**Crop spraying hexacopter drone**

**Who it is for**
- Spraying contractors and growers with small, steep or wet fields where a tractor can't go.
- We are a specialist maker selling through farm dealers. Dealers repair machines with ordinary hand tools, and operators work from a pickup.
- Volume: 500 a year.

**What it is**
- A battery-powered drone with six rotors that sprays liquid fertiliser and pesticide.

**Flying and spraying**
- Payload: 16 kg of liquid, from water-thin to 1.2 kg/l.
- Flight time: 0.14 h, on a flight that starts full and ends empty.
- Full thrust at least 1.8 times the loaded weight.
- Spray rate: adjustable, up to at least 4 l/min.

**Size and mass**
- At most 24 kg with its battery and no liquid.
- Rotors turning: within 2.4 m wide and 2.2 m long.
- Packed for the road: within 1.6 × 0.9 × 1.1 m high, by hand and without tools.
- Two people must be able to carry it, full.

**In the field**
- Filled from above by a standing person, at no more than 1 m from the ground, with the battery in place.
- One person changes the battery without tools. It must not go in the wrong way round.
- The battery is 44.4 V nominal, to suit the dealers' chargers.
- When it stands on the ground, the spray outlets are at least 200 mm clear of it.

**Environment**
- Spray mist, dust, sun, and rinsing by hand after work.
- The liquids attack light alloys. Nothing that they wet in flight may corrode.

## Design

**What the load asks of the rotors**

I start with weight. 24 kg plus 16 kg of liquid is 40 kg, but my first sum of parts comes nearer 27.6 kg, so I size for 43.6 kg, or 428 N. Hovering takes 71 N a rotor. I choose 711 mm propellers and plan on 145 N each at 4,750 rpm. Six give 870 N, 2.03 times the weight.

Calculation puts the torque near 2.3 N m hovering full and 4.85 N m at full thrust, both still to be tested. A direct-drive outrunner rated at 3 N m, with 5.4 N m at peak, covers them. At 135 rpm per volt and 44.4 V it would run free at 5,990 rpm, but at 4,750 only 9.2 V remain for losses under load, which I have yet to add up. The rotor turns in two 6901 bearings, and the lower one takes the thrust.

I expect 120 A on average over a flight that empties the tanks. For 0.14 h that is 16.8 Ah, so twelve 22 Ah cells in series finish with about a quarter left. Peaks of 460 A set the wiring: two leads and two 250 A terminals a pole.

**Placing six rotors round the liquid**

One tank under the frame is the obvious layout. In a plan of 200 × 400 mm, 16 litres needs 200 mm of depth, which fits. But the battery and decks then cover its top, and the neck has to come out sideways below the arms. I use two tanks, one in a bay on each side, with the battery between them on top. Their caps tilt outward and top out at 0.95 m. Both feed one suction block. If one outlet blocks, 8 kg at 164.5 mm makes a 13 N m roll, only about 4.5 N on each of the four side rotors.

The tanks rule out arms straight to the sides, so two arms point fore and aft. A regular hexagon that way round, with 42 mm between blade tips, is 2 × (753 + 355.5) = 2,217 mm long and misses the limit. I pull the end rotors in to 625 mm and set the side rotors at 720 across and 402 along. The closest tips still pass at 42 mm, and the machine measures 2.15 × 1.96 m.

**Folding arms that carry nozzles**

The nozzles hang under the side rotors, where the downwash takes the spray. Their tips reach 389 mm below the arms, so with the arms 630 mm up they clear the ground by 241 mm.

They also decide the fold. If a side arm folds straight down, its drop rod swings in toward the frame and strikes the undercarriage. If both arms of a side fold level, they collide. I tilt the hinge axis 22° from upright: the front arm drops as it swings back, the rear arm rises as it swings forward, and they cross. The end arms carry no nozzle and fold straight down.

A through-pin would block the cables, so each hinge turns on two short studs with a 26 mm way between them. A collar on an M52 × 2 thread draws a cone over the socket's nose. Full thrust puts 145 × 0.531 = 77 N m on a side hinge. Most of that, 77 × cos 22° = 71 N m, pushes the tongue against the socket's cheeks. The rest, 77 × sin 22° = 29 N m, acts about the fold. On the front side arms it presses the tongue against the socket's closed side, as the whole thrust does on the end arms. The rear side arms fold upward, so there it tries to fold them, and only the collar holds it. A ball plunger clicking into 24 notches stops that collar from creeping back. It won't help if the collar was never tightened, and the four arms that thrust holds up would then drop at idle with their blades still turning. So a switch on each of the six arms must keep the rotors from starting until its collar is tight. That safeguard is missing: I have still to work out how a switch tells a tight collar from one that is a notch short, and how its lead gets into the socket.

The tubes are 6061, 42 mm across with a 1 mm wall. Where the tongue's spigot ends, 145 N at 431 mm gives 62 N m on 1,290 mm³, or 48 MPa, against a yield of 240; fatigue at the 16 mm lead port needs its own sum. Carbon would be lighter, but all six tubes weigh just under 1 kg, so it saves only about 0.4 kg. I take aluminium, which is easily drilled for pins and ports.

At the frame, 145 × 0.626 = 91 N m enters a clamp between two 1.9 mm decks, 60 mm apart. Its bolt rows are 24 mm apart, so each of the two bolts in a row sees about 1.9 kN. A stainless M5 bolt of class 70 yields at 6.4 kN; its preload, not set yet, must exceed 1.9 to keep the clamp closed.

The blades pivot so that they lie along the folded arms. Each pulls about 2.2 kN at full speed, an estimate to be tested. A 6 mm shoulder screw held in the hub and in a bridge plate works in double shear. The hub takes the larger share, 54%, so the worst shear is 0.54 × 2,200 / 28.3 = 42 MPa. Bending governs: 6.8 N m on 21.2 mm³ is 320 MPa, against a yield of 1,080. The blade's moulded eye must still be checked for creep and fatigue.

**Keeping the liquid off the metal**

The path from tank to tip is HDPE, PP, PVC, acetal, rubber and hose, with a stainless barb in each nozzle. Hoses run inside the arms and drop rods, so those stay dry. The channel between the tanks is aluminium, but the liquid passes through PP blocks in and on it. Four tips of 1.2 l/min at 3 bar give 4.8 l/min from a 5 l/min pump.

**A battery that goes in one way**

The pack slides in from the rear on two rails. Both lips point the same way, so a reversed pack won't enter. A sprung pin drops into one rail and locks it. The power plug floats 1 mm in foam to follow the pack.

**Making 500 a year**

Pieces used several times on each machine justify tools. Root clamps (6,000 a year), motor mounts and controller shells are die-cast, so they get draft and thin, even walls. Covers, cradles and blades are moulded. At 500 of each hand, the tanks suit rotomoulding, which asks for a 2.5 mm wall and generous radii; their ports and necks are welded in. Hinges are turned, and one socket, drilled for five clockings, serves all six arms. Decks and brackets are laser-cut.

**Building and repairing it**

The roots are stacked between the decks in a jig. Legs and finished arms follow, then wiring through two windows in the top deck, covers, plumbing, tanks, blades and battery. Each arm has a plug on the power board. To free a motor, a dealer with ordinary hex keys and a screwdriver takes off its controller by two screws, and then the upper mount by four; four more hold the motor to it. A tank comes out by undoing two screws and its hose and sensor connections.

**Against the brief**

- Volume, 500 a year: the processes suit it.
- Payload, 16 kg: met as drawn, with 8 litres of water a tank. Towers 50 mm lower would hold 7 litres each, so 14 kg. The 50 mm add 1.17 litres on 233 cm², which leaves 0.17 for air and moulding tolerance; the mould must be corrected if the first tanks measure short. The folded rear blades stay 16 mm outside the towers. Liquid of 1.2 kg/l must stop at the top mark, 6.7 litres a tank, to stay within 16 kg.
- Flight time, 0.14 h: to be tested; the sum uses 76% of the pack.
- Thrust, 1.8 times the weight: 2.03 by calculation; to be tested on a stand.
- Spray rate, 4 l/min: set by the pump's speed; 4.8 by the tips' rating, or 4.4 at 1.2 kg/l; to be tested.
- Mass, 24 kg: missed, at about 27.6 kg. Carbon tubes would win back only about 0.4 kg of that. The other 3 kg have no cheap cure, so I ask the buyer: is 27.6 kg acceptable, or shall frame and drives be redesigned?
- Working size, 2.4 × 2.2 m: met, 2.15 × 1.96 m.
- Packed size, 1.6 × 0.9 × 1.1 m: met, about 1.39 × 0.78 × 0.96 m, by hand. On the road a hook-and-loop strap, 600 mm long, ties each arm's folded blades to its tube; six, missing from the parts list so far, are to come in the box.
- Carrying by two: not shown. It is planned with the arms open and the side blades turned clear, by a handle on each side, about 214 N each when full. The usual guide for two is about 33 kg in all, so a handling assessment must settle it.
- Filling height, 1 m: met, 0.95 m, battery in place.
- Battery: 44.4 V met; one way round, met. Change without tools: met once the rear blades are turned across the aircraft, because a blade that points forward blocks the pack's way out.
- Outlet clearance, 200 mm: met, 241 mm.
- Corrosion: met along the liquid's path from tank to tip; to be tested for the mist that settles on anodised and painted aluminium, on the steel of the motors, hinge bushes and blade bushes and on the nickel-plated blade screws. The screws and nuts of the frame, covers, legs and pack are stainless, because blackened steel rusts in that mist. The aluminium drain tubes are wetted when draining and must be rinsed.
- Mist, dust and rinsing: to be tested. Sun: open until UV-stabilised grades are specified for the plastics. The body is vented, not sealed, so the power board is varnished after soldering, with its sockets and terminals masked.

At peak each 80 A controller carries 77 A, a thin margin, and each motor draws 3.4 kW, over its 3.2 kW rating, so peaks must last only seconds. A 72 A limit in the controllers must end that overload; it leaves thrust near 1.9 times the weight. There is also no separate stop button: a radio command disarms the rotors, the pack's switch cuts their supply, and pulling the battery isolates them. Only the first can be used while they turn, so it needs an independent back-up. People fill and carry it with the battery in, so after each landing, and each time it is switched on, the flight controller keeps the rotors off until someone presses the start button on the nose, in front of the pack's switch, and for 15 s more, which is time to step clear.

The collar switches aren't in the model below yet. They hold up its release; so do the back-up for the disarm command, the handling assessment, the plastics' grades, the open sums and tests, and the buyer's answer on mass.

design.py (build123d, millimetres) builds the pieces and their assembly, and ends with product, the parts list, where each made piece names the folder of its shop programs. Its other words: bodies: what moves as one, the first standing still; joins: how the copies of a body hold; joints: a tree, each at 0 in the pose drawn; stops: copies that meet at the end of a range; followers: pushed along until they touch; cables: drawn only; order: each copy with the way it comes from, and how far; show: about six seconds of the product at work; carries: the load of its use; yearly: how many are made in a year; spec: the ratings, loads, sizes and flows of such a product; drives: what moves each axis; tools: tool points with their payload; balances: it walks, flies, swims or balances; tolerances: datums, sizes and fits that matter, by piece. Part 1 of 5:

FILE: design.py
"""Crop spraying hexacopter: six folding arms, twin tanks, slide-in battery. The nose points to -y."""
import functools
import itertools
import math
from collections import namedtuple

from build123d import *


SUB = Mode.SUBTRACT
ON_FLOOR = (Align.CENTER, Align.CENTER, Align.MIN)
UP, DOWN = (0, 0, 1), (0, 0, -1)
COARSE = {3: 0.5, 4: 0.7, 5: 0.8, 6: 1.0, 8: 1.25}
G18, G14 = (9.73, 0.907), (13.16, 1.337)  # pipe threads G1/8 and G1/4: diameter, pitch


def sind(a):
    return math.sin(math.radians(a))


def cosd(a):
    return math.cos(math.radians(a))


def tand(a):
    return math.tan(math.radians(a))


# ------------------------------------------------------------------ layout
ARM_Z = 630  # height of all arm axes
SIDE_ROOT, SIDE_SWEEP, SIDE_REACH = (157, 128), 26, 626  # clamp face, angle to x, clamp face to rotor
END_ROOT, END_REACH = 137, 488
FOLD_TILT, FOLD = 22, 90  # side arms fold this far off level, so that they cross beside the tanks
Arm = namedtuple("Arm", "name x y heading reach fold spin blades")  # fold: its way, from the arm's left toward down; spin: 1 is anticlockwise
ARMS = [  # neighbours turn opposite ways, as a hexacopter's mixer expects
    Arm("front", 0, -END_ROOT, 270, END_REACH, 90, -1, 0),
    Arm("front right", SIDE_ROOT[0], -SIDE_ROOT[1], -SIDE_SWEEP, SIDE_REACH, FOLD_TILT, 1, 70),
    Arm("rear right", SIDE_ROOT[0], SIDE_ROOT[1], SIDE_SWEEP, SIDE_REACH, 180 + FOLD_TILT, -1, 110),
    Arm("rear", 0, END_ROOT, 90, END_REACH, 90, 1, 0),
    Arm("rear left", -SIDE_ROOT[0], SIDE_ROOT[1], 180 - SIDE_SWEEP, SIDE_REACH, -FOLD_TILT, -1, 70),
    Arm("front left", -SIDE_ROOT[0], -SIDE_ROOT[1], 180 + SIDE_SWEEP, SIDE_REACH, 180 - FOLD_TILT, 1, 110),
]
SIDE_ARMS = [a for a in ARMS if a.x]
END_ARMS = [a for a in ARMS if not a.x]
CORNERS = [(1, -1), (1, 1), (-1, 1), (-1, -1)]


def four(x, y):
    return [(sx * x, sy * y) for sx, sy in CORNERS]


def at_root(along, across, arm=ARMS[2]):
    """A point of an arm's root, in plan."""
    return arm.x + along * cosd(arm.heading) - across * sind(arm.heading), arm.y + along * sind(arm.heading) + across * cosd(arm.heading)


# ------------------------------------------------------------------ features that many pieces share
Bore = namedtuple("Bore", "at along d depth pitch extra ream", defaults=(0, 0, False))  # pitch: tapped; extra: drilled on past the thread


def tapped(at, along, d, depth, extra=0, pitch=None):
    return Bore(at, along, d, depth, pitch or COARSE[d], extra)


def tap_drill(hole):
    return round(hole.d - hole.pitch + 0.001, 1)


def drill(holes):
    """Cuts drilled and tapped holes into the part that is being built."""
    for h in holes:
        with Locations(Plane(h.at, z_dir=h.along)):
            Cylinder(h.d / 2, h.depth, align=ON_FLOOR, mode=SUB)
            if h.extra:
                Cylinder(tap_drill(h) / 2, h.depth + h.extra, align=ON_FLOOR, mode=SUB)


def threads(holes):
    return [{"male": False, "d": h.d, "pitch": h.pitch, "from": list(h.at), "to": list(Vector(h.at) + Vector(h.along) * h.depth)} for h in holes if h.pitch]


def thread(male, d, pitch, z0, z1):
    return {"male": male, "d": d, "pitch": pitch, "from": [0, 0, z0], "to": [0, 0, z1]}


def outline(corners, inset=0.0, least=0.4):
    """A face in XY from corners (x, y, radius), anticlockwise, drawn in by inset."""
    points, ends = [Vector(c[0], c[1]) for c in corners], []
    for k, p in enumerate(points):
        u, v = (p - points[k - 1]).normalized(), (points[(k + 1) % len(points)] - p).normalized()
        turn = math.atan2(u.cross(v).Z, u.dot(v))
        inward = (Vector(-u.Y, u.X) + Vector(-v.Y, v.X)).normalized()
        p, side = p + inward * (inset / math.cos(turn / 2)), math.copysign(1, turn)
        r = max(corners[k][2] - side * inset, least) if len(corners[k]) > 2 and corners[k][2] else 0
        reach = r * abs(math.tan(turn / 2))
        ends.append((p - u * reach, p + inward * (side * r * (1 / math.cos(turn / 2) - 1)), p + v * reach))
    edges = []
    for k, (a, middle, b) in enumerate(ends):
        if (a - b).length > 1e-6:
            edges.append(Edge.make_three_point_arc(a, middle, b))
        if (b - (c := ends[(k + 1) % len(ends)][0])).length > 1e-6:
            edges.append(Edge.make_line(b, c))
    return Face(Wire(edges))


def box(x0, x1, y0, y1, r=0):
    return [(x0, y0, r), (x1, y0, r), (x1, y1, r), (x0, y1, r)]


def mirrored_x(right):
    """Corners of an outline that is symmetric about the y axis, from its right half."""
    return [*right, *[(-c[0], *c[1:]) for c in reversed(right)]]


def mirrored_y(upper):
    return [*upper, *[(c[0], -c[1], *c[2:]) for c in reversed(upper)]]


def drafted(corners, z0, z1, draft=0.0, inset=0.0, mode=Mode.ADD, on=Plane.XY):
    """An outline raised from z0 to z1, leaning in by the draft angle."""
    first = on.offset(z0) * outline(corners, inset)
    if draft:
        return loft([first, on.offset(z1) * outline(corners, inset + abs(z1 - z0) * tand(draft))], ruled=True, mode=mode)
    return extrude(first, z1 - z0, dir=on.z_dir, mode=mode)


def post(spots, d, z0, z1, draft=0.0, mode=Mode.ADD, on=Plane.XY):
    """Round bosses or holes, d across at z0, narrowing toward z1 by the draft angle."""
    way, high = on.z_dir * math.copysign(1, z1 - z0), abs(z1 - z0)
    with Locations(*[Plane(on.from_local_coords((x, y, z0)), z_dir=way) for x, y in spots]):
        if draft:
            Cone(d / 2, d / 2 - high * tand(draft), high, align=ON_FLOOR, mode=mode)
        else:
            Cylinder(d / 2, high, align=ON_FLOOR, mode=mode)


CENTRE = [(0, 0)]
ALONG_X = Plane.YZ  # sketches in (y, z), raised along +x
ALONG_Y = Plane((0, 0, 0), x_dir=(1, 0, 0), z_dir=(0, -1, 0))  # sketches in (x, z), raised along -y


def half_section(profile):
    """The face that a turned piece is revolved from: (r, z), or (r, z, R) at the end of an arc, R > 0 for an anticlockwise one."""
    with BuildSketch(Plane.XZ) as section:
        with BuildLine():
            for a, b in zip(profile, [*profile[1:], profile[0]]):
                if len(b) > 2:
                    RadiusArc(a[:2], b[:2], -b[2])
                elif a[:2] != b:
                    Line(a[:2], b)
        make_face()
    return section.sketch


def turned(outside, inside=()):
    """Revolves about z. Both profiles run toward +z; without an inside the piece is solid."""
    back = list(reversed(inside)) or [(0, outside[-1][1]), (0, outside[0][1])]
    return revolve(half_section([*outside, *back]), Axis.Z)


def capsule(a, b, r):
    """Cuts a groove with round ends."""
    with BuildPart(mode=Mode.PRIVATE) as tool:
        revolve(half_section([(0, -r), (r, 0, r), (r, math.dist(a, b)), (0, math.dist(a, b) + r, r)]), Axis.Z)
    add(Plane(a, z_dir=Vector(b) - Vector(a)) * tool.part, mode=SUB)


def hexagon(across_flats, z0, z1, mode=Mode.ADD):
    r = across_flats / 2 / cosd(30)
    return drafted([(r * cosd(a), r * sind(a)) for a in range(0, 360, 60)], z0, z1, mode=mode)


def ring(bore, outside, z0, z1):
    with BuildPart() as part:
        post(CENTRE, outside, z0, z1)
        post(CENTRE, bore, z0, z1, mode=SUB)
    return part.part


def break_top(part, size, end=-1, rounded=True):
    """Rounds or chamfers the rim of the highest face (end = 0: the lowest)."""
    rim = part.faces().sort_by(Axis.Z)[end].outer_wire().edges()
    return fillet(rim, size) if rounded else chamfer(rim, size)


def inside_corners(part):
    """The edges at which two faces of a moulding meet in a notch."""
    sides = {}
    for face in part.faces():
        for edge in face.edges():
            sides.setdefault(edge, []).append(face)
    notches = ShapeList()
    for edge, faces in sides.items():
        a, b = (face.normal_at(edge @ 0.5) for face in (faces[0], faces[-1]))
        if a.get_angle(b) > 70 and part.solid().is_inside(edge @ 0.5 + (a - b) * 0.05):
            notches.append(edge)
    return notches


def at_level(edges, axis, level):
    """Those of the edges that lie in one plane, square to the axis."""
    return [e for e in edges if all(abs((e @ t).dot(axis.direction) - level) < 0.01 for t in (0, 0.5, 1))]


# ------------------------------------------------------------------ centre frame; z is measured from the arm axes
DECK_GAP, DECK_T = 30, 1.9  # half the room between the decks
DECK_Z = DECK_GAP + DECK_T
BARREL_D = 50
CLAMP_L, CLAMP_W, CLAMP_SPLIT, CLAMP_WEB, CLAMP_SADDLE, CLAMP_WALL = 40, 72, 0.3, 2.5, 5.5, 2.2
BOLT_S, BOLT_Y = (-8, -32), 30.5
ROOT_BOLTS = [(s, side * BOLT_Y) for s in BOLT_S for side in (-1, 1)]
DOWEL_S, DOWEL_D, DOWEL_L = -CLAMP_L / 2, 5, 8
CLAMP_PIPS, PIP_D, PIP_H = [(DOWEL_S, -24), (DOWEL_S, 24)], 5, 1.6  # they locate each clamp half in its deck
FLANGE_T, FLANGE_SIZE, FLANGE_SCREW = 4.76, (76, 80), (21, 23.5)
BAY_X, BAY_Y = 101, 72.5  # edges of the tank bays
BAY_WALL_X, BAY_WALL_Y, BAY_BEND = 92, 77, 2  # outer faces of the bay wall
BAY_TAB, BAY_BACK_TABS, BAY_LEG_TAB, BAY_SEAM = 16, 38, 120, 0.4
SPACERS, COVER_STUD = [*four(81, 142), *four(66, 174)], 8  # a stud at each end holds a spacer, and takes a cover's screw
RAIL_X, RAIL_Y, RAIL_SCREWS = 50, (-126, 170), (-88, 112)
RAIL_POSTS = [(side * RAIL_X, y) for side in (1, -1) for y in RAIL_SCREWS]
BOARD_SIZE, BOARD_HOLES, BOARD_R, BOARD_POST, BOARD_T = (110, 130), four(50, 60), 4, 6, 2
BOARD_TOP = -DECK_GAP - BOARD_POST  # the board hangs under the bottom deck, and comes out once the lower shell is off
BOARD_WINDOW = mirrored_x([(42, -64, 3), (42, -46, 3), (53, -46, 3), (53, 46, 3), (42, 46, 3), (42, 64, 3)])  # its parts stand up through this
BOARD_INLET, PUMP_PLUG, MODULE_PLUG = [(x, -56) for x in (-33, -16, 16, 33)], (26, 58), (-26, 58)  # two plus and two minus terminals; two XT30
TERMINAL, TERMINAL_PINS, TERMINAL_HOLE = (13, 13.5), [(2.54 * i, 2.54 * j) for i in range(-2, 3) for j in range(-2, 3)], 1.5  # press-fit, M6: width, height
ARM_PLUGS, PLUG_PITCH, PLUG_HOLE = [(0, -36), (38, -36), (38, 36), (0, 36), (-38, 36), (-38, -36)], 10.9, 5.5  # XT90, in the order of ARMS
SMALL_PITCH, SMALL_HOLE = 5, 2.7  # XT30
HOSE_WAY, HOSE_WAY_D = at_root(-58, -10), 16  # grommets in the wings of the bottom deck
DECK_WINDOWS = [box(-72, 72, y - 27, y + 27, 8) for y in (-53, 53)]  # fingers and a straight driver reach every plug and terminal through these
CLAMP_HOLES = [Bore((DOWEL_S, 0, DECK_GAP), DOWN, DOWEL_D, 6, ream=True), tapped((0, *FLANGE_SCREW), (-1, 0, 0), 4, 8, 3)]


def deck_outline():
    wing = [(140, BAY_Y, 3), (*at_root(-0.5, -CLAMP_W / 2 - 1), 2), (*at_root(-0.5, CLAMP_W / 2 + 1), 2), (110, 146.5, 3), (93, 146.5, 3)]
    quarter = [(BAY_X, BAY_Y, 6), *wing, (93, 165, 6), (71, 190, 6), (30, 190, 4), (22, 168, 4)]
    return mirrored_x([*[(x, -y, r) for x, y, r in reversed(quarter)], *quarter])


def deck_blank():
    with BuildPart() as deck:
        drafted(deck_outline(), 0, DECK_T)
        post([at_root(s, y, arm) for arm in ARMS for s, y in ROOT_BOLTS], 5.5, 0, DECK_T, mode=SUB)
        post([at_root(s, y, arm) for arm in ARMS for s, y in CLAMP_PIPS], PIP_D + 0.2, 0, DECK_T, mode=SUB)
        post(SPACERS, 4.5, 0, DECK_T, mode=SUB)
        for end in (-1, 1):
            drafted(box(-54, 54, end * 151 - 8, end * 151 + 8, 6), 0, DECK_T, mode=SUB)
        long, wide = BAY_TAB / 2 + 0.2, DECK_T / 2 + 0.15  # slots for the bay walls' tabs
        for x, y in four(BAY_WALL_X + DECK_T / 2, BAY_BACK_TABS):
            drafted(box(x - wide, x + wide, y - long, y + long), 0, DECK_T, mode=SUB)
        for x, y in four(BAY_LEG_TAB, BAY_WALL_Y - DECK_T / 2):
            drafted(box(x - long, x + long, y - wide, y + wide), 0, DECK_T, mode=SUB)
    return deck.part


def make_top_deck():
    with BuildPart() as deck:
        add(deck_blank())
        post(RAIL_POSTS, 4.5, 0, DECK_T, mode=SUB)
        for window in DECK_WINDOWS:
            drafted(window, 0, DECK_T, mode=SUB)
    return deck.part


def make_bottom_deck():
    with BuildPart() as deck:
        add(deck_blank())
        post(BOARD_HOLES, 4.2, 0, DECK_T, mode=SUB)
        post(four(*HOSE_WAY), HOSE_WAY_D, 0, DECK_T, mode=SUB)
        drafted(BOARD_WINDOW, 0, DECK_T, mode=SUB)
        for side in (-1, 1):
            drafted(box(side * 74 - 10, side * 74 + 10, -64, 64, 8), 0, DECK_T, mode=SUB)
            drafted(box(-62, 62, side * 83 - 9, side * 83 + 9, 8), 0, DECK_T, mode=SUB)
    return deck.part


CLAMP_PLAN = box(-CLAMP_L, 0, -CLAMP_W / 2, CLAMP_W / 2, 4)


def root_clamp_casting():
    waist, side = BOLT_Y - 5.2, CLAMP_W / 2 - CLAMP_WALL  # the bolt bosses fill the four corners
    room = mirrored_y([(-CLAMP_SADDLE, waist, 2), (BOLT_S[0] - 5.2, waist, 3), (BOLT_S[0] - 5.2, side, 2), (BOLT_S[1] + 5.2, side, 2), (BOLT_S[1] + 5.2, waist, 3), (CLAMP_SADDLE - CLAMP_L, waist, 2)])
    with BuildPart() as clamp:
        drafted(CLAMP_PLAN, CLAMP_SPLIT, DECK_GAP, 1)
        post(CLAMP_PIPS, PIP_D, DECK_GAP, DECK_GAP + PIP_H, 5)
        drafted(room, CLAMP_SPLIT, DECK_GAP - CLAMP_WEB, 1.5, mode=SUB)
        post([(DOWEL_S, 0)], 10, BARREL_D / 2 + 0.3, DECK_GAP - 1, -5)
        post(CENTRE, BARREL_D, -CLAMP_L - 1, 1, mode=SUB, on=ALONG_X)
        post(ROOT_BOLTS, 6.6, CLAMP_SPLIT, DECK_GAP, 1, SUB)
    return clamp.part


def make_root_clamp():
    with BuildPart() as clamp:
        add(root_clamp_casting())
        drill(CLAMP_HOLES)
    return clamp.part


def make_root_flange():
    w, h = FLANGE_SIZE[0] / 2, FLANGE_SIZE[1] / 2
    with BuildPart() as flange:
        drafted(mirrored_x([(w - 16, -h, 10), (w, 14 - h, 10), (w, h - 14, 10), (w - 16, h, 10)]), 0, FLANGE_T)
        post(CENTRE, BARREL_D + 0.6, 0, FLANGE_T, mode=SUB)
        post([FLANGE_SCREW, (-FLANGE_SCREW[0], -FLANGE_SCREW[1])], 4.5, 0, FLANGE_T, mode=SUB)
    return flange.part


HANDLE_X, HANDLE_D, HANDLE_NOSE, HANDLE_SHOULDER, HANDLE_TIE = 260, 18, 11, 172, 165
HANDLE_L = 2 * (BAY_WALL_Y - DECK_T)
HANDLE_HOLES = [tapped((0, 0, 0), UP, 5, 15, 3), tapped((0, 0, HANDLE_L), DOWN, 5, 15, 3)]
HANDLE_FRAME_HOLES = [tapped((HANDLE_TIE, 0, 0), UP, 4, FLANGE_T)]
TANK_STOP_X, TANK_STOP_D, TANK_STOP_L = 213, 12, 16  # these keep a tank from leaning out of its bay
TANK_STOP_HOLES = [tapped((0, 0, 0), UP, 4, 8, 3)]
BAY_PAD, BAY_PAD_X = (50, 40, 6), 135  # foam, pressed to 4 between a tank and each end of its bay


def bay_leg_outline(start):
    """A leg of the bay wall in (x, z), from x = start to the handle."""
    a, b, tip = BAY_LEG_TAB - BAY_TAB / 2, BAY_LEG_TAB + BAY_TAB / 2, HANDLE_X + HANDLE_NOSE
    return mirrored_y([(tip, 10, 9), (HANDLE_SHOULDER, DECK_GAP, 20), (b, DECK_GAP), (b, DECK_Z), (a, DECK_Z), (a, DECK_GAP), (start, DECK_GAP)])


def make_bay_wall():
    """Half of a tank bay's lining; turned over, it is the other half."""
    inner, far = BAY_WALL_X + DECK_T, HANDLE_X + 30
    plan = [(BAY_WALL_X, BAY_SEAM), (inner, BAY_SEAM), (inner, BAY_WALL_Y - DECK_T, BAY_BEND), (far, BAY_WALL_Y - DECK_T), (far, BAY_WALL_Y), (BAY_WALL_X, BAY_WALL_Y, BAY_BEND + DECK_T)]
    with BuildPart() as wall:
        drafted(plan, -DECK_Z, DECK_Z)
        drafted(bay_leg_outline(BAY_WALL_X), -BAY_WALL_Y, 0, mode=Mode.INTERSECT, on=ALONG_Y)
        drafted(box(BAY_WALL_X, inner, BAY_BACK_TABS - BAY_TAB / 2, BAY_BACK_TABS + BAY_TAB / 2), -DECK_Z, DECK_Z)
        post([(HANDLE_X, 0)], 5.5, -BAY_WALL_Y, 0, mode=SUB, on=ALONG_Y)
        post([(HANDLE_TIE, 0), (TANK_STOP_X, 0)], 4.5, -BAY_WALL_Y, 0, mode=SUB, on=ALONG_Y)
    return wall.part


def handle_frame_blank():
    with BuildPart() as frame:
        drafted(mirrored_y([(HANDLE_X + HANDLE_NOSE + 1, 11, 10), (HANDLE_SHOULDER, DECK_GAP + 1, 8), (HANDLE_TIE - 7, DECK_GAP + 1, 4)]), 0, FLANGE_T)
        drafted(mirrored_y([(HANDLE_X - 9, 6, 5), (HANDLE_TIE + 6, DECK_GAP - 8, 5)]), 0, FLANGE_T, mode=SUB)
        post([(HANDLE_X, 0)], 5.5, 0, FLANGE_T, mode=SUB)
    return frame.part


def make_handle_frame():
    with BuildPart() as frame:
        add(handle_frame_blank())
        drill(HANDLE_FRAME_HOLES)
    return frame.part


def make_handle():
    with BuildPart() as handle:
        post(CENTRE, HANDLE_D, 0, HANDLE_L)
        drill(HANDLE_HOLES)
    return handle.part


def make_tank_stop():
    with BuildPart() as stop:
        post(CENTRE, TANK_STOP_D, 0, TANK_STOP_L)
        drill(TANK_STOP_HOLES)
    return stop.part


def make_power_board():
    with BuildPart() as board:
        drafted(box(-BOARD_SIZE[0] / 2, BOARD_SIZE[0] / 2, -BOARD_SIZE[1] / 2, BOARD_SIZE[1] / 2, BOARD_R), 0, BOARD_T)
        post(BOARD_HOLES, 3.2, 0, BOARD_T, mode=SUB)
        post([(x + u, y + v) for x, y in BOARD_INLET for u, v in TERMINAL_PINS], TERMINAL_HOLE, 0, BOARD_T, mode=SUB)
        for plugs, pitch, hole in ((ARM_PLUGS, PLUG_PITCH, PLUG_HOLE), ((PUMP_PLUG, MODULE_PLUG), SMALL_PITCH, SMALL_HOLE)):
            post([(x + side * pitch / 2, y) for x, y in plugs for side in (-1, 1)], hole, 0, BOARD_T, mode=SUB)
    return board.part


# ------------------------------------------------------------------ covers; z from the arm axes; their rear half mirrors the front
BODY_X, BODY_Y, NOSE_X, CHEEK_Y, BODY_R = 100, 198, 76, 168, 14
SKIN, SEAM, COVER_DRAFT, SHELL_DRAFT = 2, 6, 2, 3
COVER_STEP, RAIL_POST = 37, 32  # the rails stand on metal posts, which pass through the cover
COVER_TOP, SHELL_BOTTOM, WELL_FLOOR = DECK_Z + RAIL_POST, -46, DECK_Z + COVER_STUD
SHELL_SLOTS = (78, 87, 96)  # air outlets and drains, clear of the board
WING_Y = 147.5  # the decks pass out through both covers within this
CLASP_RECESS_X, CLASP_RECESS_Y = 21, 180
CREASE_X, CREASE_DEPTH, VENT_X, VENT_Z, VENT_H = 68, 0.7, (28, 62), (43, 53), 3.5
CHEEK_GROOVE_X, CORNER_SLOT, CORNER_SLOT_TURN = (73, 92), (82, 171), 45
CHIN_X, CHIN_Z = (24, 58), -20  # the sunk fields in both ends of the lower shell
HOOD_X, HOOD_Y, HOOD_H, HOOD_SCREWS = (-71, 33), (-156, -130), 11, [(-61, -143), (23, -143)]
PLUG_X, PLUG_W, PLUG_FRONT, PLUG_Z, PLUG_FLOAT = -12, 48, -149, (1.2, 7.8), 1  # it floats in foam and follows the pack; z from the top of the cover
LEAD_WAY = box(PLUG_X - PLUG_W / 2 - PLUG_FLOAT, PLUG_X + PLUG_W / 2 + PLUG_FLOAT, PLUG_FRONT - PLUG_FLOAT, PLUG_FRONT + 15, 2)  # under the hood; the plug passes through it on its leads
CLASP_T, CLASP_BEND, CLASP_W, CLASP_TOP, CLASP_SCREW_Z = 3.04, 3.1, 22, 76, 53
BODY_PLAN = mirrored_x([(NOSE_X, -BODY_Y, BODY_R), (BODY_X, -CHEEK_Y, BODY_R), (BODY_X, CHEEK_Y, BODY_R), (NOSE_X, BODY_Y, BODY_R)])
CROWN_QUARTER = [(BODY_X - 3, CHEEK_Y - 2, BODY_R), (NOSE_X - 2, BODY_Y - 3, BODY_R), (CLASP_RECESS_X + 5, BODY_Y - 3, 7), (CLASP_RECESS_X - 2, CLASP_RECESS_Y, 2)]
CROWN_PLAN = mirrored_x([*[(x, -y, r) for x, y, r in reversed(CROWN_QUARTER)], *CROWN_QUARTER])
AERIAL_NOTCH_Y = 118
START_BUTTON, START_THREAD, START_SHANK, START_NUT = (42, -174), (12, 1), 16, (14, 2.5)  # in the cover's nose; nut: across flats, height
COVER_HOLES = [Bore((0, -CLASP_RECESS_Y, CLASP_SCREW_Z), (0, 1, 0), 4.5, 6)]


@functools.cache
def cover_body(inset=0.0):
    """The upper cover as a solid: a skirt and a narrower crown. With an inset, the room under it."""
    with BuildPart() as skirt:
        drafted(BODY_PLAN, SEAM, COVER_STEP - inset, COVER_DRAFT, inset)
    with BuildPart() as body:
        drafted(CROWN_PLAN, COVER_STEP - SKIN - 0.2, COVER_TOP - inset, COVER_DRAFT, inset)
        break_top(body, 4.5 - inset)
        add(skirt.part)
    return body.part


@functools.cache
def shell_body(inset=0.0):
    with BuildPart() as body:
        drafted(BODY_PLAN, -SEAM, SHELL_BOTTOM + inset, SHELL_DRAFT, inset)
        break_top(body, 8 - inset, 0)
    return body.part


def wing_notch(z0, z1):
    """The room of the decks in both flanks, from the rim at z0."""
    for side in (-1, 1):
        drafted(box(side * 105 - 13, side * 105 + 13, -WING_Y - 1, WING_Y + 1), z0, z1, 3)


def screw_wells(mouth, floor):
    """Wells that reach from a cover's face to the studs on the deck."""
    way = math.copysign(1, mouth - floor)
    post(SPACERS, 13.4, floor, mouth - way, -1)
    post(SPACERS, 9, floor + way * SKIN, mouth + way, -1, SUB)
    post(SPACERS, 4.5, floor, floor + way * SKIN, mode=SUB)


@functools.cache
def vent_slots(side):
    """The louvres in one end of the cover and the grooves that carry them on round its cheeks, as solids."""
    with BuildPart() as slots:
        for z, way in itertools.product(VENT_Z, (-1, 1)):
            drafted(box(*sorted(way * x for x in CHEEK_GROOVE_X), z - 0.8, z + 0.8), side * CHEEK_Y, side * (BODY_Y + 12), -1, on=ALONG_Y)
        add(cover_body(CREASE_DEPTH), mode=SUB)
        for z, way in itertools.product(VENT_Z, (-1, 1)):
            drafted(box(*sorted(way * x for x in VENT_X), z - VENT_H / 2, z + VENT_H / 2, 1.2), side * (BODY_Y - 9), side * (BODY_Y + 12), -2, on=ALONG_Y)
    return slots.part


def cover_openings():
    """Where the decks, the end sockets and the aerial leads pass out through the cover's rim."""
    with BuildPart() as openings:
        wing_notch(SEAM - 1, DECK_Z + 0.3)
        for x, y in four(BODY_X - 2, AERIAL_NOTCH_Y):
            drafted(box(x - 4.5, x + 4.5, y - 3, y + 3), DECK_Z, DECK_Z + 3.6, 3)
        post(CENTRE, BARREL_D + 1, -BODY_Y - 40, BODY_Y + 40, on=ALONG_Y)
    return openings.part


def shell_openings():
    with BuildPart() as openings:
        wing_notch(1 - SEAM, -DECK_Z - 2.5)
        post(CENTRE, BARREL_D + 1, -BODY_Y - 40, BODY_Y + 40, on=ALONG_Y)
    return openings.part


def cover_room():
    """The room under the upper cover, rounded where the skirt meets the step."""
    with BuildPart() as room:
        add(cover_body(SKIN))
        step = room.faces().filter_by(Plane.XY).sort_by(Axis.Z)[1]
        fillet(step.outer_wire().edges(), SKIN / 2)
    return room.part


@functools.cache
def upper_cover_moulding():
    with BuildPart() as cover:
        add(cover_body())
        fillet(inside_corners(cover.part), SKIN / 2)  # at the foot of the crown
        for x in (-CREASE_X, CREASE_X):  # creases over the crown and down both ends
            with BuildPart(mode=Mode.PRIVATE) as crease:
                drafted(box(x - 1.3, x + 1.3, -BODY_Y - 2, BODY_Y + 2), COVER_TOP + 1, SEAM - 1, 0.6)
                add(cover_body(CREASE_DEPTH), mode=SUB)
            add(crease.part, mode=SUB)
        add(cover_room(), mode=SUB)
        screw_wells(COVER_TOP, WELL_FLOOR)
        for sx, sy in CORNERS:
            drafted(box(-4.5, 4.5, -1.5, 1.5, 1.4), 0, -CREASE_DEPTH, 5, mode=SUB, on=Plane((sx * CORNER_SLOT[0], sy * CORNER_SLOT[1], COVER_TOP), x_dir=(sx * cosd(CORNER_SLOT_TURN), sy * sind(CORNER_SLOT_TURN), 0)))
        post(HOOD_SCREWS, 7, COVER_TOP - 1, COVER_TOP - 11, 1)
        fillet(at_level(inside_corners(cover.part), Axis.Z, COVER_TOP - SKIN), SKIN / 2)  # roots of the wells and bosses
        post(HOOD_SCREWS, 2.8, COVER_TOP, COVER_TOP - 9.5, 0.5, SUB)
        post(RAIL_POSTS, 9, COVER_TOP - SKIN, COVER_TOP, 2, SUB)
        post([START_BUTTON], START_THREAD[0] + 0.6, COVER_TOP - SKIN, COVER_TOP, 2, SUB)
        drafted(LEAD_WAY, COVER_TOP, COVER_TOP - SKIN, 2, mode=SUB)
        add([cover_openings(), vent_slots(-1), vent_slots(1)], mode=SUB)
    return cover.part


def make_upper_cover():
    with BuildPart() as cover:
        add(upper_cover_moulding())
        drill(COVER_HOLES)
    return cover.part


def make_lower_shell():
    with BuildPart() as shell:
        add(shell_body())
        for x in (-CREASE_X, CREASE_X):
            with BuildPart(mode=Mode.PRIVATE) as crease:
                drafted(box(x - 1.1, x + 1.1, -BODY_Y - 2, BODY_Y + 2), SHELL_BOTTOM - 1, 1 - SEAM, 0.6)
                add(shell_body(CREASE_DEPTH), mode=SUB)
            add(crease.part, mode=SUB)
        with BuildPart(mode=Mode.PRIVATE) as chin:
            for sx, sy in CORNERS:
                drafted(box(*sorted(sx * x for x in CHIN_X), *sorted((sy * (BODY_Y - 12), sy * (BODY_Y + 2)))), SHELL_BOTTOM - 1, CHIN_Z, 1)
            add(shell_body(CREASE_DEPTH), mode=SUB)
        add(chin.part, mode=SUB)
        add(shell_body(SKIN), mode=SUB)
        screw_wells(SHELL_BOTTOM, -WELL_FLOOR)
        add(shell_openings(), mode=SUB)
        for y, end in itertools.product(SHELL_SLOTS, (-1, 1)):
            drafted(box(-30, 30, end * y - 2, end * y + 2, 1.5), SHELL_BOTTOM, SHELL_BOTTOM + SKIN, 2, mode=SUB)
    return shell.part


BUMPER_PROUD, BUMPER_SQUEEZE = 2, 0.4


def make_seam_bumper():
    """One corner of the dark seam; its lip stands inside both rims."""
    with BuildPart() as bumper:
        drafted(BODY_PLAN, -SEAM - BUMPER_SQUEEZE, SEAM + BUMPER_SQUEEZE, inset=-BUMPER_PROUD)
        break_top(bumper, 1.5)
        break_top(bumper, 1.5, 0)
        drafted(BODY_PLAN, -SEAM - 3, SEAM + 3, inset=SKIN + 0.2)
        drafted(BODY_PLAN, -SEAM - 3, SEAM + 3, inset=SKIN + 2.7, mode=SUB)
        drafted(box(BARREL_D / 2 + 0.2, BODY_X + 5, WING_Y + 1, BODY_Y + 5), -20, 20, mode=Mode.INTERSECT)
    return bumper.part


CLASP_RING, CLASP_FOOT, CLASP_HOLE = 35, -16, 4.5
CLASP_BACK = BODY_Y + BUMPER_PROUD + 0.2  # the ring lies on the bumper
CLASP_JOG = COVER_STEP + 0.2  # underside of the jog
CLASP_TAB = CLASP_RECESS_Y - 0.1  # back of the tab


def clasp_outline(top):
    """In (x, z): a fork round the socket, and a neck up to z = top."""
    gap, half = BARREL_D / 2 + 0.4, CLASP_W / 2
    return mirrored_x([(gap, gap, gap - 0.1), (gap, CLASP_FOOT, 2), (CLASP_RING, CLASP_FOOT, 5), (CLASP_RING, 18, 18), (21, CLASP_JOG - CLASP_BEND - 1.5, 6), (half, CLASP_JOG - CLASP_BEND - 1.5, 1), (half, top)])


def make_nose_clasp():
    big, t = CLASP_BEND + CLASP_T, CLASP_T
    jog = [(CLASP_BACK, CLASP_FOOT), (CLASP_BACK + t, CLASP_FOOT), (CLASP_BACK + t, CLASP_JOG + t, big), (CLASP_TAB + t, CLASP_JOG + t, CLASP_BEND), (CLASP_TAB + t, CLASP_TOP), (CLASP_TAB, CLASP_TOP), (CLASP_TAB, CLASP_JOG, big), (CLASP_BACK, CLASP_JOG, CLASP_BEND)]
    with BuildPart() as clasp:
        drafted(jog, -CLASP_RING - 1, CLASP_RING + 1, on=ALONG_X)
        drafted(clasp_outline(CLASP_TOP), -BODY_Y - 10, 0, mode=Mode.INTERSECT, on=ALONG_Y)
        post([(0, CLASP_SCREW_Z)], CLASP_HOLE, -CLASP_TAB - t, 0, mode=SUB, on=ALONG_Y)
    return clasp.part


HOOD_WALL = 2
HOOD_PLAN, HOOD_MOUTH = box(*HOOD_X, *HOOD_Y, 6), box(PLUG_X - PLUG_W / 2 - 1.8, PLUG_X + PLUG_W / 2 + 1.8, HOOD_Y[1] - 5, HOOD_Y[1] + 2)
CUSHION_T, CUSHION_W, CUSHION_GRIP = 12, 4.5, 1.5  # drawn free, so far into the cover, the hood and the plug's front that it presses


def hood_body(inset=0.0):
    with BuildPart() as body:
        drafted(HOOD_PLAN, 0, HOOD_H - inset, 3, inset)
        break_top(body, 2.6 - inset)
    return body.part


def make_plug_hood():
    with BuildPart() as hood:
        add(hood_body())
        add(hood_body(HOOD_WALL), mode=SUB)
        drafted(HOOD_PLAN, HOOD_H, HOOD_H - 0.5, 20, 5.5, SUB)  # the field inside its rim
        post(HOOD_SCREWS, 10.6, 0, HOOD_H - 1, -2)
        post(HOOD_SCREWS, 7.2, 2.5, HOOD_H, -2, SUB)
        post(HOOD_SCREWS, 3.9, 0, 2.5, mode=SUB)
        drafted(HOOD_MOUTH, 0, HOOD_H - HOOD_WALL, 3.5, mode=SUB)
    return hood.part


def cushion_plan():
    """A U round the plug's front and sides."""
    out, inner, front, end = PLUG_W / 2 + CUSHION_W, PLUG_W / 2, PLUG_FRONT - CUSHION_W, HOOD_Y[1] - HOOD_WALL - 0.5
    return [(PLUG_X + x, *rest) for x, *rest in mirrored_x([(out, front, 2), (out, end), (inner, end), (inner, PLUG_FRONT + CUSHION_GRIP)])]


def make_plug_cushion():
    with BuildPart() as cushion:
        drafted(cushion_plan(), 0, CUSHION_T)
    return cushion.part


# ------------------------------------------------------------------ battery; z from its middle
BATTERY_Z, BATTERY_L, BATTERY_W, BATTERY_H = 764, 128, 80.5, 61.5  # half sizes over the caps
CASE_W, CASE_H, CASE_R, CASE_WALL, CASE_DRAFT = 75.5, 56.5, 12, 2, 0.5  # at its front end
CAP_WALL, PANEL_T, CAP_LIP = 2.5, 1.8, 5  # of the moulded rear cap; of the die-cast front cap, which cools the management board
CASE_FRONT, CASE_REAR = -116.5, BATTERY_L - CAP_WALL
CAP_FILLET, CASE_LEAD = 1.2, 0.8  # inside the rear cap; the chamfer on the case's end clears it, and leads the cap on
CASE_PANELS, CASE_SINK = (9, 58), 2.5  # the two sunk panels in the top
PANEL_Y, REAR_CAP_MOUTH = CASE_FRONT - PANEL_T, 96
TIE_RODS, TIE_D = four(70, 44), 6.5  # 6 clear of the cells' guards, for their swelling
TIE_HOLES = [tapped((0, 0, 0), UP, 4, 12, 3), tapped((0, 0, CASE_REAR - CASE_FRONT), DOWN, 4, 12, 3)]
RAIL_H = BATTERY_Z - BATTERY_H - ARM_Z - COVER_TOP
RAIL_BODY, RAIL_LIP, RAIL_PLAY = 5.5, (10, 3), 0.25  # half width; reach and thickness of the lip. Both lips point to -x, so the pack goes in one way round only
RAIL_RAMP, RAMP_ANGLE = 5.5, 20  # at the rear end: it lifts the pack's nose onto the rail, and then the lock's pin
SHOE_DROP, SHOE_FLARE, RUNNER_W, GUIDE_DROP = RAIL_H - 0.5, 2.5, 2, 3  # the pack stands on its shoes; its runners are flush with the caps
LOCK_Y, LOCK_PIN, LOCK_TRAVEL, LOCK_SHANK, LOCK_HOLE = 143, 5, 5, 17, 5.5  # index plunger M10x1, and its hole in the rail
LOCK_BLOCK, LOCK_BLOCK_TOP = (25, 24, 10), LOCK_SHANK + 0.5 - BATTERY_H
LOCK_SCREWS = [(RAIL_X + x, LOCK_BLOCK_TOP - LOCK_BLOCK[2] / 2) for x in (-7.5, 7.5)]
LOCK_BLOCK_HOLES = [tapped((RAIL_X, LOCK_Y, LOCK_BLOCK_TOP), DOWN, 10, LOCK_BLOCK[2], pitch=1), *[tapped((x, BATTERY_L, z), (0, 1, 0), 4, 9, 2) for x, z in LOCK_SCREWS]]
PLUG_GAP = 0.5  # between plug and socket with the pack locked
RAIL_SECTION = [(-RAIL_BODY, 0), (RAIL_BODY, 0), (RAIL_BODY, RAIL_H), (-RAIL_LIP[0], RAIL_H), (-RAIL_LIP[0], RAIL_H - RAIL_LIP[1]), (-RAIL_BODY, RAIL_H - RAIL_LIP[1])]
RAIL_HOLES = [*[Bore((0, y, RAIL_H), DOWN, 4.5, RAIL_H) for y in RAIL_SCREWS], Bore((0, LOCK_Y, RAIL_H), DOWN, LOCK_HOLE, RAIL_H)]
RAIL_SINK = 9.2
TRACK = (-RAIL_X - RAIL_LIP[0] - RAIL_PLAY, RAIL_X + RAIL_BODY + RAIL_PLAY)  # shoes and guide ribs run outside the two rails
CAP_SCREW_Y, CAP_SCREW_X, CAP_SCREW_SEAT, CAP_SCREW_Z = 113, (-63, 0, 63), 10, BATTERY_H - 1
CAP_LUG_W, CAP_LUG_Z = 6.8, [(45.6, 49.9), (51.5, 55.8)]  # inside the case; the screws end within them
CASE_HOLES = [Bore((x, CAP_SCREW_Y, BATTERY_H), DOWN, 3.9, 12) for x in CAP_SCREW_X]
REAR_CAP_HOLES = [Bore(h.at, DOWN, d, depth) for h in CASE_HOLES for d, depth in ((2.8, 14.6), (3.9, 2.8))]
GRIP_SCREWS, GRIP_PAD, GRIP_CLEAR, GRIP_BAR = [(-62.5, 16), (62.5, 16)], 1.5, 45, (14, 18)  # bridge handle on the rear cap, opening 111 x 45
PACK_PORTS = {"Balance socket": (-44, -36, 26, 19, 9), "Charge socket": (-12, -31, 16, 29, 10), "Pack switch": (33, -39, 30, 28, 9), "Charge gauge": (-44, -2, 22, 16, 6)}  # x, z, width, height, proud
PORT_TAIL, PACK_VENTS, VENT_BOSS = 6, [(-68, -20), (68, -20)], 2.5
FRONT_CAP_HOLES = [tapped((x, PANEL_Y, z), (0, 1, 0), 5, PANEL_T + VENT_BOSS) for x, z in PACK_VENTS]
SOCKET_WINDOW = box(PLUG_X - 21, PLUG_X + 21, -54, -47.5, 1)
CELL, CELLS, CELL_MIDDLE = (10, 200, 90), 12, (10.5, -1.25)  # one cell; the stack's y and z
GUARD = (CELL[1], CELL[2], 0.5)  # on each end cell
SIDE_PAD, END_PAD, TOP_PAD, SIDE_SQUEEZE, TOP_SQUEEZE = (90, 70, 20), (80, 22, 20), (100, 150, 12), 5, 2  # the foam is drawn free, so far into the cells that it presses
BMS_SIZE, BMS_AT, THERMAL_PAD = (92, 60, 11), (15, 18), 1


def case_section():
    near, far, low = *CASE_PANELS, CASE_H - CASE_SINK
    return mirrored_x([(CASE_W, -CASE_H, CASE_R), (CASE_W, CASE_H, CASE_R), (far + 1.5, CASE_H), (far, low), (near + 1.5, low), (near, CASE_H)])


def case_body(inset=0.0):
    with BuildPart() as body:
        drafted(case_section(), -CASE_FRONT, -CASE_REAR, -CASE_DRAFT, inset, on=ALONG_Y)
    return body.part


def battery_case_moulding():
    start, end, half = CASE_FRONT + CAP_LIP + 0.5, REAR_CAP_MOUTH - 0.5, RUNNER_W / 2
    with BuildPart() as case:
        add(case_body())
        chamfer(case.faces().sort_by(Axis.Y)[-1].edges(), CASE_LEAD)
        for x in (-RAIL_X, RAIL_X):  # runners
            drafted(box(x - half, x + half, start, end, 0.6), -BATTERY_H, 1 - CASE_H, -1)
        for x in (TRACK[0] - half, TRACK[1] + half):  # guide ribs, pointed in front
            drafted([(x + u, *rest) for u, *rest in mirrored_x([(0.4, start, 0.4), (half, start + 4, 5), (half, end, 0.6)])], -BATTERY_H - GUIDE_DROP, 1 - CASE_H, -1)
        fillet(inside_corners(case.part), CASE_WALL / 2)  # roots of the runners and ribs
        add(case_body(CASE_WALL), mode=SUB)
    return case.part


def make_battery_case():
    with BuildPart() as case:
        add(battery_case_moulding())
        drill(CASE_HOLES)
    return case.part


CAP_PLAN = box(-BATTERY_W, BATTERY_W, -BATTERY_H, BATTERY_H, CASE_R + 3)


def shoe_ways(flare=0.0):
    """In (x, z), from the cap's underside down: the inner faces of the left hook, the right hook and the right shoe."""
    top, under, low = -BATTERY_H, -BATTERY_H - RAIL_LIP[1] - RAIL_PLAY - flare, -BATTERY_H - SHOE_DROP
    hooks = [[(web - flare, top), (web - flare, under), (x - RAIL_BODY - 0.8 - flare / 2, under), (x - RAIL_BODY - 0.8 - flare / 2, low)] for x, web in ((-RAIL_X, TRACK[0]), (RAIL_X, RAIL_X - RAIL_LIP[0] - 0.8))]
    return [*hooks, [(TRACK[1] + flare, top), (TRACK[1] + flare, low)]]


def cap_with_shoes(wall, root=0.0):
    """The end caps' outline in (x, z): a hook round the lip of each rail, and a shoe on the right rail's flank; root: the radius at their backs."""
    *hooks, shoe = shoe_ways()
    top, low = shoe[0][1], shoe[1][1]
    under = [corner for hook in hooks for corner in [(hook[0][0] - wall, top, root), (hook[0][0] - wall, low, 1.5), *reversed(hook)]]
    return [CAP_PLAN[0], *under, *shoe, (shoe[0][0] + wall, low, 1.5), (shoe[0][0] + wall, top, root), *CAP_PLAN[1:]]


def shoe_mouths(y, flare):
    """The lead-in of the shoes, which widens toward the front at y."""
    with BuildPart() as mouths:
        for k, x in enumerate((-RAIL_X, RAIL_X, RAIL_X + 1)):
            ends = [(shoe_ways(f)[k], y + run) for f, run in ((flare, 0), (-0.3, 2.5 * flare))]
            loft([ALONG_Y.offset(-at) * outline([*[(u, z - (z == way[-1][1])) for u, z in way], (x, way[-1][1] - 1), (x, way[0][1])]) for way, at in ends], ruled=True)
    return mouths.part


def battery_front_cap_casting():
    face, panel, back = BATTERY_L, -PANEL_Y, -CASE_FRONT  # along -y
    with BuildPart() as cap:
        drafted(cap_with_shoes(SHOE_FLARE + 1.7), back, face, 1, on=ALONG_Y)
        add(shoe_mouths(-BATTERY_L, SHOE_FLARE), mode=SUB)
        drafted(CAP_PLAN, face, panel, 3, 2, SUB, ALONG_Y)
        drafted(case_section(), back, back - CAP_LIP, 2, -2, on=ALONG_Y)  # lip over the case, bedded in sealant
        drafted(case_section(), back, back - CAP_LIP, -2, -0.2, SUB, ALONG_Y)
        for x0, x1, z0, z1 in [(-58, -56, -24, 60), (-30, -28, -24, 60), (29, 31, -20, 60), (54, 56, -20, 60), (-1, 1, 32, 60), (-28.5, 29.5, 14, 16), (-56.5, -29.5, 20, 22), (30.5, 54.5, 6, 8)]:
            drafted(box(x0, x1, z0, z1), panel - 0.5, panel + 2.5, 5, on=ALONG_Y)  # cooling ribs
        post(PACK_VENTS, 10, back, back - VENT_BOSS, 5, on=ALONG_Y)
        for x, z, w, h, _ in PACK_PORTS.values():
            drafted(box(x - w / 2 + 2, x + w / 2 - 2, z - h / 2 + 2, z + h / 2 - 2, 1), back, panel, -3, mode=SUB, on=ALONG_Y)
        post(TIE_RODS, 4.5, back, panel, -3, SUB, ALONG_Y)
        drafted(SOCKET_WINDOW, back, panel, -3, mode=SUB, on=ALONG_Y)
        drafted(box(PLUG_X - PLUG_W / 2, PLUG_X + PLUG_W / 2, -BATTERY_H - 1, -BATTERY_H + 5), panel, face, -2, mode=SUB, on=ALONG_Y)  # seat of the power socket
    return cap.part


def make_battery_front_cap():
    with BuildPart() as cap:
        add(battery_front_cap_casting())
        drill(FRONT_CAP_HOLES)
    return cap.part


def cap_screw_seats():
    """The three counterbores in the rear cap's top, as solids."""
    with BuildPart() as seats:
        post([(x, CAP_SCREW_Y) for x in CAP_SCREW_X], CAP_SCREW_SEAT, CAP_SCREW_Z, BATTERY_H + 30, -5)
    return seats.part


def battery_rear_cap_moulding():
    near, far = CASE_PANELS
    floor = CASE_H - CASE_SINK + (CASE_REAR - CASE_FRONT) * tand(CASE_DRAFT) + 0.2  # of the sunk panels, at the rear
    with BuildPart() as cap:
        drafted(cap_with_shoes(2.8, CAP_FILLET), -REAR_CAP_MOUTH, -BATTERY_L, CASE_DRAFT, on=ALONG_Y)
        add(shoe_mouths(REAR_CAP_MOUTH, 1), mode=SUB)
        drafted(CAP_PLAN, -REAR_CAP_MOUTH, -CASE_REAR, CASE_DRAFT, 2.1, SUB, ALONG_Y)
        for x0, x1 in ((near + 2.5, far - 1), (1 - far, -near - 2.5)):  # a lip fills each sunk panel
            drafted(box(x0, x1, floor, BATTERY_H - 1.2), -CASE_REAR, 7 - REAR_CAP_MOUTH, CASE_DRAFT, on=ALONG_Y)
        fillet([e for e in inside_corners(cap.part) if (e @ 0.5).Z > 1 - BATTERY_H and (e @ 0.5).Y > REAR_CAP_MOUTH + 1], CAP_FILLET)  # round the floor, and beside the lips
        for x, heights in itertools.product(CAP_SCREW_X, CAP_LUG_Z):
            drafted(box(x - CAP_LUG_W / 2, x + CAP_LUG_W / 2, *heights, 1), -CASE_REAR, 4.5 - CAP_SCREW_Y, CASE_DRAFT, on=ALONG_Y)
        for x, z in GRIP_SCREWS:
            drafted(box(x - 12, x + 12, z - 22, z + 22, 6), -CASE_REAR, GRIP_PAD - CASE_REAR, 30, on=ALONG_Y)
        post(GRIP_SCREWS, 5.5, GRIP_PAD - CASE_REAR, -BATTERY_L, 0.5, SUB, ALONG_Y)
        post([*TIE_RODS, *LOCK_SCREWS], 4.5, -CASE_REAR, -BATTERY_L, mode=SUB, on=ALONG_Y)
        add(cap_screw_seats(), mode=SUB)
    return cap.part


def make_battery_rear_cap():
    with BuildPart() as cap:
        add(battery_rear_cap_moulding())
        drill(REAR_CAP_HOLES)
    return cap.part


def make_lock_block():
    wide, long, high = LOCK_BLOCK
    with BuildPart() as block:
        drafted(box(RAIL_X - wide / 2, RAIL_X + wide / 2, BATTERY_L, BATTERY_L + long), LOCK_BLOCK_TOP - high, LOCK_BLOCK_TOP)
        drill(LOCK_BLOCK_HOLES)
    return block.part


def make_tie_rod():
    with BuildPart() as rod:
        post(CENTRE, TIE_D, 0, CASE_REAR - CASE_FRONT)
        drill(TIE_HOLES)
    return rod.part


def pad_plan(size):
    return box(-size[0] / 2, size[0] / 2, -size[1] / 2, size[1] / 2, 5)


def pad(size):
    with BuildPart() as sheet:
        drafted(pad_plan(size), 0, size[2])
    return sheet.part


def make_side_pad():
    return pad(SIDE_PAD)


def make_end_pad():
    return pad(END_PAD)


def make_top_pad():
    return pad(TOP_PAD)


def make_bay_pad():
    return pad(BAY_PAD)


def make_cell_guard():
    return pad(GUARD)


RAMP_START = RAIL_Y[1] - RAIL_RAMP / tand(RAMP_ANGLE)


def make_battery_rail():
    with BuildPart() as rail:
        drafted(RAIL_SECTION, -RAIL_Y[1], -RAIL_Y[0], on=ALONG_Y)
        drafted([(RAMP_START, RAIL_H), (RAIL_Y[1], RAIL_H - RAIL_RAMP), (RAIL_Y[1], RAIL_H)], -RAIL_LIP[0], RAIL_BODY, mode=SUB, on=ALONG_X)
        drill(RAIL_HOLES)
        post([h.at[:2] for h in RAIL_HOLES[:2]], RAIL_SINK, RAIL_H, RAIL_H - 3, 45, SUB)
    return rail.part


# ------------------------------------------------------------------ arm hinge; z runs out along the arm from the pivot, the arm folds toward +x
PIVOT_S = 95  # from the clamp's face
KNUCKLE_D, TROUGH_D, SLOT_W, NOSE_END = 60, 40.2, 40.4, 36
LOCK_THREAD, LOCK_TURNS, LOCK_THREAD_Z = (52, 2), 10, 41  # the collar runs on the tongue and draws its cone over the socket's nose

CONE_R, CONE_Z, CONE_ANGLE = 29.7, 23, 7
SOCKET_END = -PIVOT_S - CLAMP_L


def on_cone(z):
    return CONE_R - (z - CONE_Z) * tand(CONE_ANGLE), z


STUD_SEAT, STUD_THREAD, STUD_PIN, STUD_HEAD, STUD_KEY = 27.8, (14, 1), 10, (21, 11), 6
BUSH = (10, 12, 6)
CLOCKINGS = [0, 90 - FOLD_TILT, FOLD_TILT - 90, 90 + FOLD_TILT, -90 - FOLD_TILT]  # one socket serves all six arms
FLUTES, FLUTE_D, FLUTE_DEPTH, FLUTE_Z = 8, 15.875, 0.5, (-85, -42)
SOCKET_GROOVES = [(-13.5, -12), (12, 13.5)]
SCORES, SCORE_D, SCORE_R, SCORE_Z = (55, 125, 160, 200, 235, 305), 6.35, KNUCKLE_D / 2 + 2.2, 11  # they part the band between the grooves into blocks
SOCKET_OUT = [(24.5, SOCKET_END), (25, SOCKET_END + 0.5), (25, -19), (KNUCKLE_D / 2, -16), (KNUCKLE_D / 2, 16), (CONE_R, 16.8), on_cone(CONE_Z), on_cone(NOSE_END - 0.8), (27.2, NOSE_END)]
SOCKET_RELIEF = (25, 9.5, 21.5)  # radius, from, to: the tongue bears at its ball and in the nose
SOCKET_IN = [(23.6, SOCKET_END), (23, SOCKET_END + 0.6), (23, -12), (TROUGH_D / 2, -9), (TROUGH_D / 2, SOCKET_RELIEF[1]), SOCKET_RELIEF[:2], SOCKET_RELIEF[::2], (TROUGH_D / 2, SOCKET_RELIEF[2]), (TROUGH_D / 2, NOSE_END - 0.5), (TROUGH_D / 2 + 0.5, NOSE_END)]
DETENT_R, DETENT_Z, DETENT_L, DETENT_BALL, DETENT_STROKE = 29.15, 26, 9, 2.5, 0.8  # ball plunger M4 x 9 in the nose; it clicks into the collar's notches, so the collar can't creep back
DETENT_HOLE = tapped((-KNUCKLE_D / 2, 0, DETENT_Z), (1, 0, 0), 4, 11)
NOTCHES, NOTCH_D, NOTCH_R, NOTCH_END = 24, 3.175, DETENT_R + DETENT_STROKE, 30.5
SOCKET_STUD_HOLES = [tapped((0, s * STUD_SEAT, 0), (0, -s, 0), STUD_THREAD[0], 9.5, pitch=STUD_THREAD[1]) for s in (-1, 1)]
SOCKET_DOWEL_HOLES = [Bore((25 * cosd(a), 25 * sind(a), DOWEL_S - PIVOT_S), (-cosd(a), -sind(a), 0), DOWEL_D + 0.1, 5) for a in CLOCKINGS]
BALL_D, TONGUE_TAIL, TONGUE_BORE = 40, -13, 26
TUBE_D, TUBE_WALL, TUBE_START, TUBE_PIN_Z, TUBE_PIN_D, SPIGOT_END = 42, 1, 52, 57, 4, 100
SPIGOT_R = TUBE_D / 2 - TUBE_WALL - 0.05
TONGUE_OUT = [(math.sqrt(BALL_D**2 / 4 - TONGUE_TAIL**2), TONGUE_TAIL), (BALL_D / 2, 0, BALL_D / 2), (BALL_D / 2, LOCK_THREAD_Z), (24.7, LOCK_THREAD_Z), (LOCK_THREAD[0] / 2, LOCK_THREAD_Z + 1.2), (LOCK_THREAD[0] / 2, TUBE_START - 1.2), (24.7, TUBE_START), (SPIGOT_R, TUBE_START), (SPIGOT_R, SPIGOT_END - 1), (SPIGOT_R - 0.6, SPIGOT_END)]
TONGUE_IN = [(TONGUE_BORE / 2 + 0.7, TONGUE_TAIL), (TONGUE_BORE / 2, TONGUE_TAIL + 0.7), (TONGUE_BORE / 2, 9), (18, 14), (18, TUBE_PIN_Z + 6), (18.9, SPIGOT_END)]
TONGUE_SLOT_W, TONGUE_SLOT_Z = 17, 14
TONGUE_BUSH_HOLE = Bore((0, BALL_D / 2, 0), (0, -1, 0), BUSH[1], BALL_D, ream=True)
TONGUE_PIN_HOLES = [Bore((20 * cosd(a), 20 * sind(a), TUBE_PIN_Z), (-cosd(a), -sind(a), 0), TUBE_PIN_D, 40) for a in CLOCKINGS[:3]]
COLLAR_D, COLLAR_Z, WIPER_SEAT, WIPER_Z, WIPER_BARB = 68, (CONE_Z, 56), 59, (52.7, 62.5), 0.35
TAKE_UP = 3.5  # how much further the collar can be run before its wiper meets the tongue's shoulder: 0.85 on the cone's diameter
DRAG_CORD, DRAG_GROOVE, DRAG_Z = 2, TUBE_D / 2 + 1.65, (59, 61.5)  # O-ring 42 x 2: it wipes the tube, and keeps the collar where it is left
COLLAR_OUT = [(COLLAR_D / 2 - 1.5, COLLAR_Z[0]), (COLLAR_D / 2, COLLAR_Z[0] + 1.5), (COLLAR_D / 2, COLLAR_Z[1] - 3), (COLLAR_D / 2 - 3, COLLAR_Z[1], 3)]
COLLAR_HOLES = [Bore((s * COLLAR_D / 2, 0, 40), (-s, 0, 0), 6, 1.5) for s in (-1, 1)]  # for a pin spanner, to free a collar that has stuck
SNAP_R, SNAP_Z = WIPER_SEAT / 2 + WIPER_BARB + 0.1, (WIPER_Z[0] - 0.2, WIPER_Z[0] + 1.3)
COLLAR_IN = [(30.3, COLLAR_Z[0]), on_cone(COLLAR_Z[0] + 1), on_cone(LOCK_THREAD_Z - 2), (LOCK_THREAD[0] / 2, LOCK_THREAD_Z - 0.9), (LOCK_THREAD[0] / 2, SNAP_Z[0]), (SNAP_R, SNAP_Z[0]), (SNAP_R, SNAP_Z[1]), (WIPER_SEAT / 2, SNAP_Z[1]), (WIPER_SEAT / 2, COLLAR_Z[1] - 0.4), (WIPER_SEAT / 2 + 0.4, COLLAR_Z[1])]
WIPER_OUT = [(WIPER_SEAT / 2 - 0.2, WIPER_Z[0]), (WIPER_SEAT / 2 + WIPER_BARB, SNAP_Z[1] - 0.4), (WIPER_SEAT / 2 + WIPER_BARB, SNAP_Z[1] - 0.1), (WIPER_SEAT / 2 + 0.02, SNAP_Z[1] - 0.1), (WIPER_SEAT / 2 + 0.02, COLLAR_Z[1]), (30.5, COLLAR_Z[1]), (30.5, 59), (29, 60.5, 1.5), (24.8, 60.5), (24.3, WIPER_Z[1])]
WIPER_BORE, WIPER_FACE = TUBE_D / 2 + 0.15, TUBE_START + TAKE_UP
WIPER_IN = [(28, WIPER_Z[0]), (28, WIPER_FACE), (TUBE_D / 2 + 0.6, WIPER_FACE), (WIPER_BORE, WIPER_FACE + 0.5), (WIPER_BORE, DRAG_Z[0]), (DRAG_GROOVE, DRAG_Z[0]), (DRAG_GROOVE, DRAG_Z[1]), (WIPER_BORE, DRAG_Z[1]), (WIPER_BORE, WIPER_Z[1])]
STUD_SHANK, STUD_RELIEF = STUD_SEAT - SLOT_W / 2 - 0.3, 1.6
STUD_OUT = [(STUD_PIN / 2 - 0.5, TONGUE_BORE / 2 - STUD_SEAT), (STUD_PIN / 2 - 0.02, TONGUE_BORE / 2 - STUD_SEAT + 0.5), (STUD_PIN / 2 - 0.02, -STUD_SHANK), (6.3, -STUD_SHANK), (7, 0.7 - STUD_SHANK), (7, -STUD_RELIEF), (6.3, -STUD_RELIEF), (6.3, 0), (STUD_HEAD[0] / 2, 0), (STUD_HEAD[0] / 2, STUD_HEAD[1] - 4), (STUD_HEAD[0] / 2 - 4, STUD_HEAD[1], 4)]
STUD_KEY_DEPTH = 6


def make_arm_socket():
    with BuildPart() as socket:
        turned(SOCKET_OUT, SOCKET_IN)
        for z0, z1 in SOCKET_GROOVES:
            add(ring(KNUCKLE_D - 2, KNUCKLE_D + 2, z0, z1), mode=SUB)
        r = FLUTE_D / 2
        with BuildPart(mode=Mode.PRIVATE) as flute:
            revolve(half_section([(0, FLUTE_Z[0] - r), (r, FLUTE_Z[0], r), (r, FLUTE_Z[1]), (0, FLUTE_Z[1] + r, r)]), Axis.Z)
        with PolarLocations(BARREL_D / 2 + r - FLUTE_DEPTH, FLUTES, 180 / FLUTES):
            add(flute.part, mode=SUB)
        for a in SCORES:
            capsule(*[(SCORE_R * cosd(a), SCORE_R * sind(a), z) for z in (-SCORE_Z, SCORE_Z)], SCORE_D / 2)
        drafted([(-SLOT_W / 2, -SLOT_W / 2, SLOT_W / 2), (SLOT_W / 2, -SLOT_W / 2, SLOT_W / 2), (SLOT_W / 2, NOSE_END + 1), (-SLOT_W / 2, NOSE_END + 1)], 1, KNUCKLE_D, mode=SUB, on=ALONG_X)
        for side in (-1, 1):  # seats of the pivot studs
            post(CENTRE, STUD_HEAD[0] + 1, side * STUD_SEAT, side * KNUCKLE_D, mode=SUB, on=ALONG_Y)
        drill([*SOCKET_STUD_HOLES, *SOCKET_DOWEL_HOLES, DETENT_HOLE])
    return socket.part
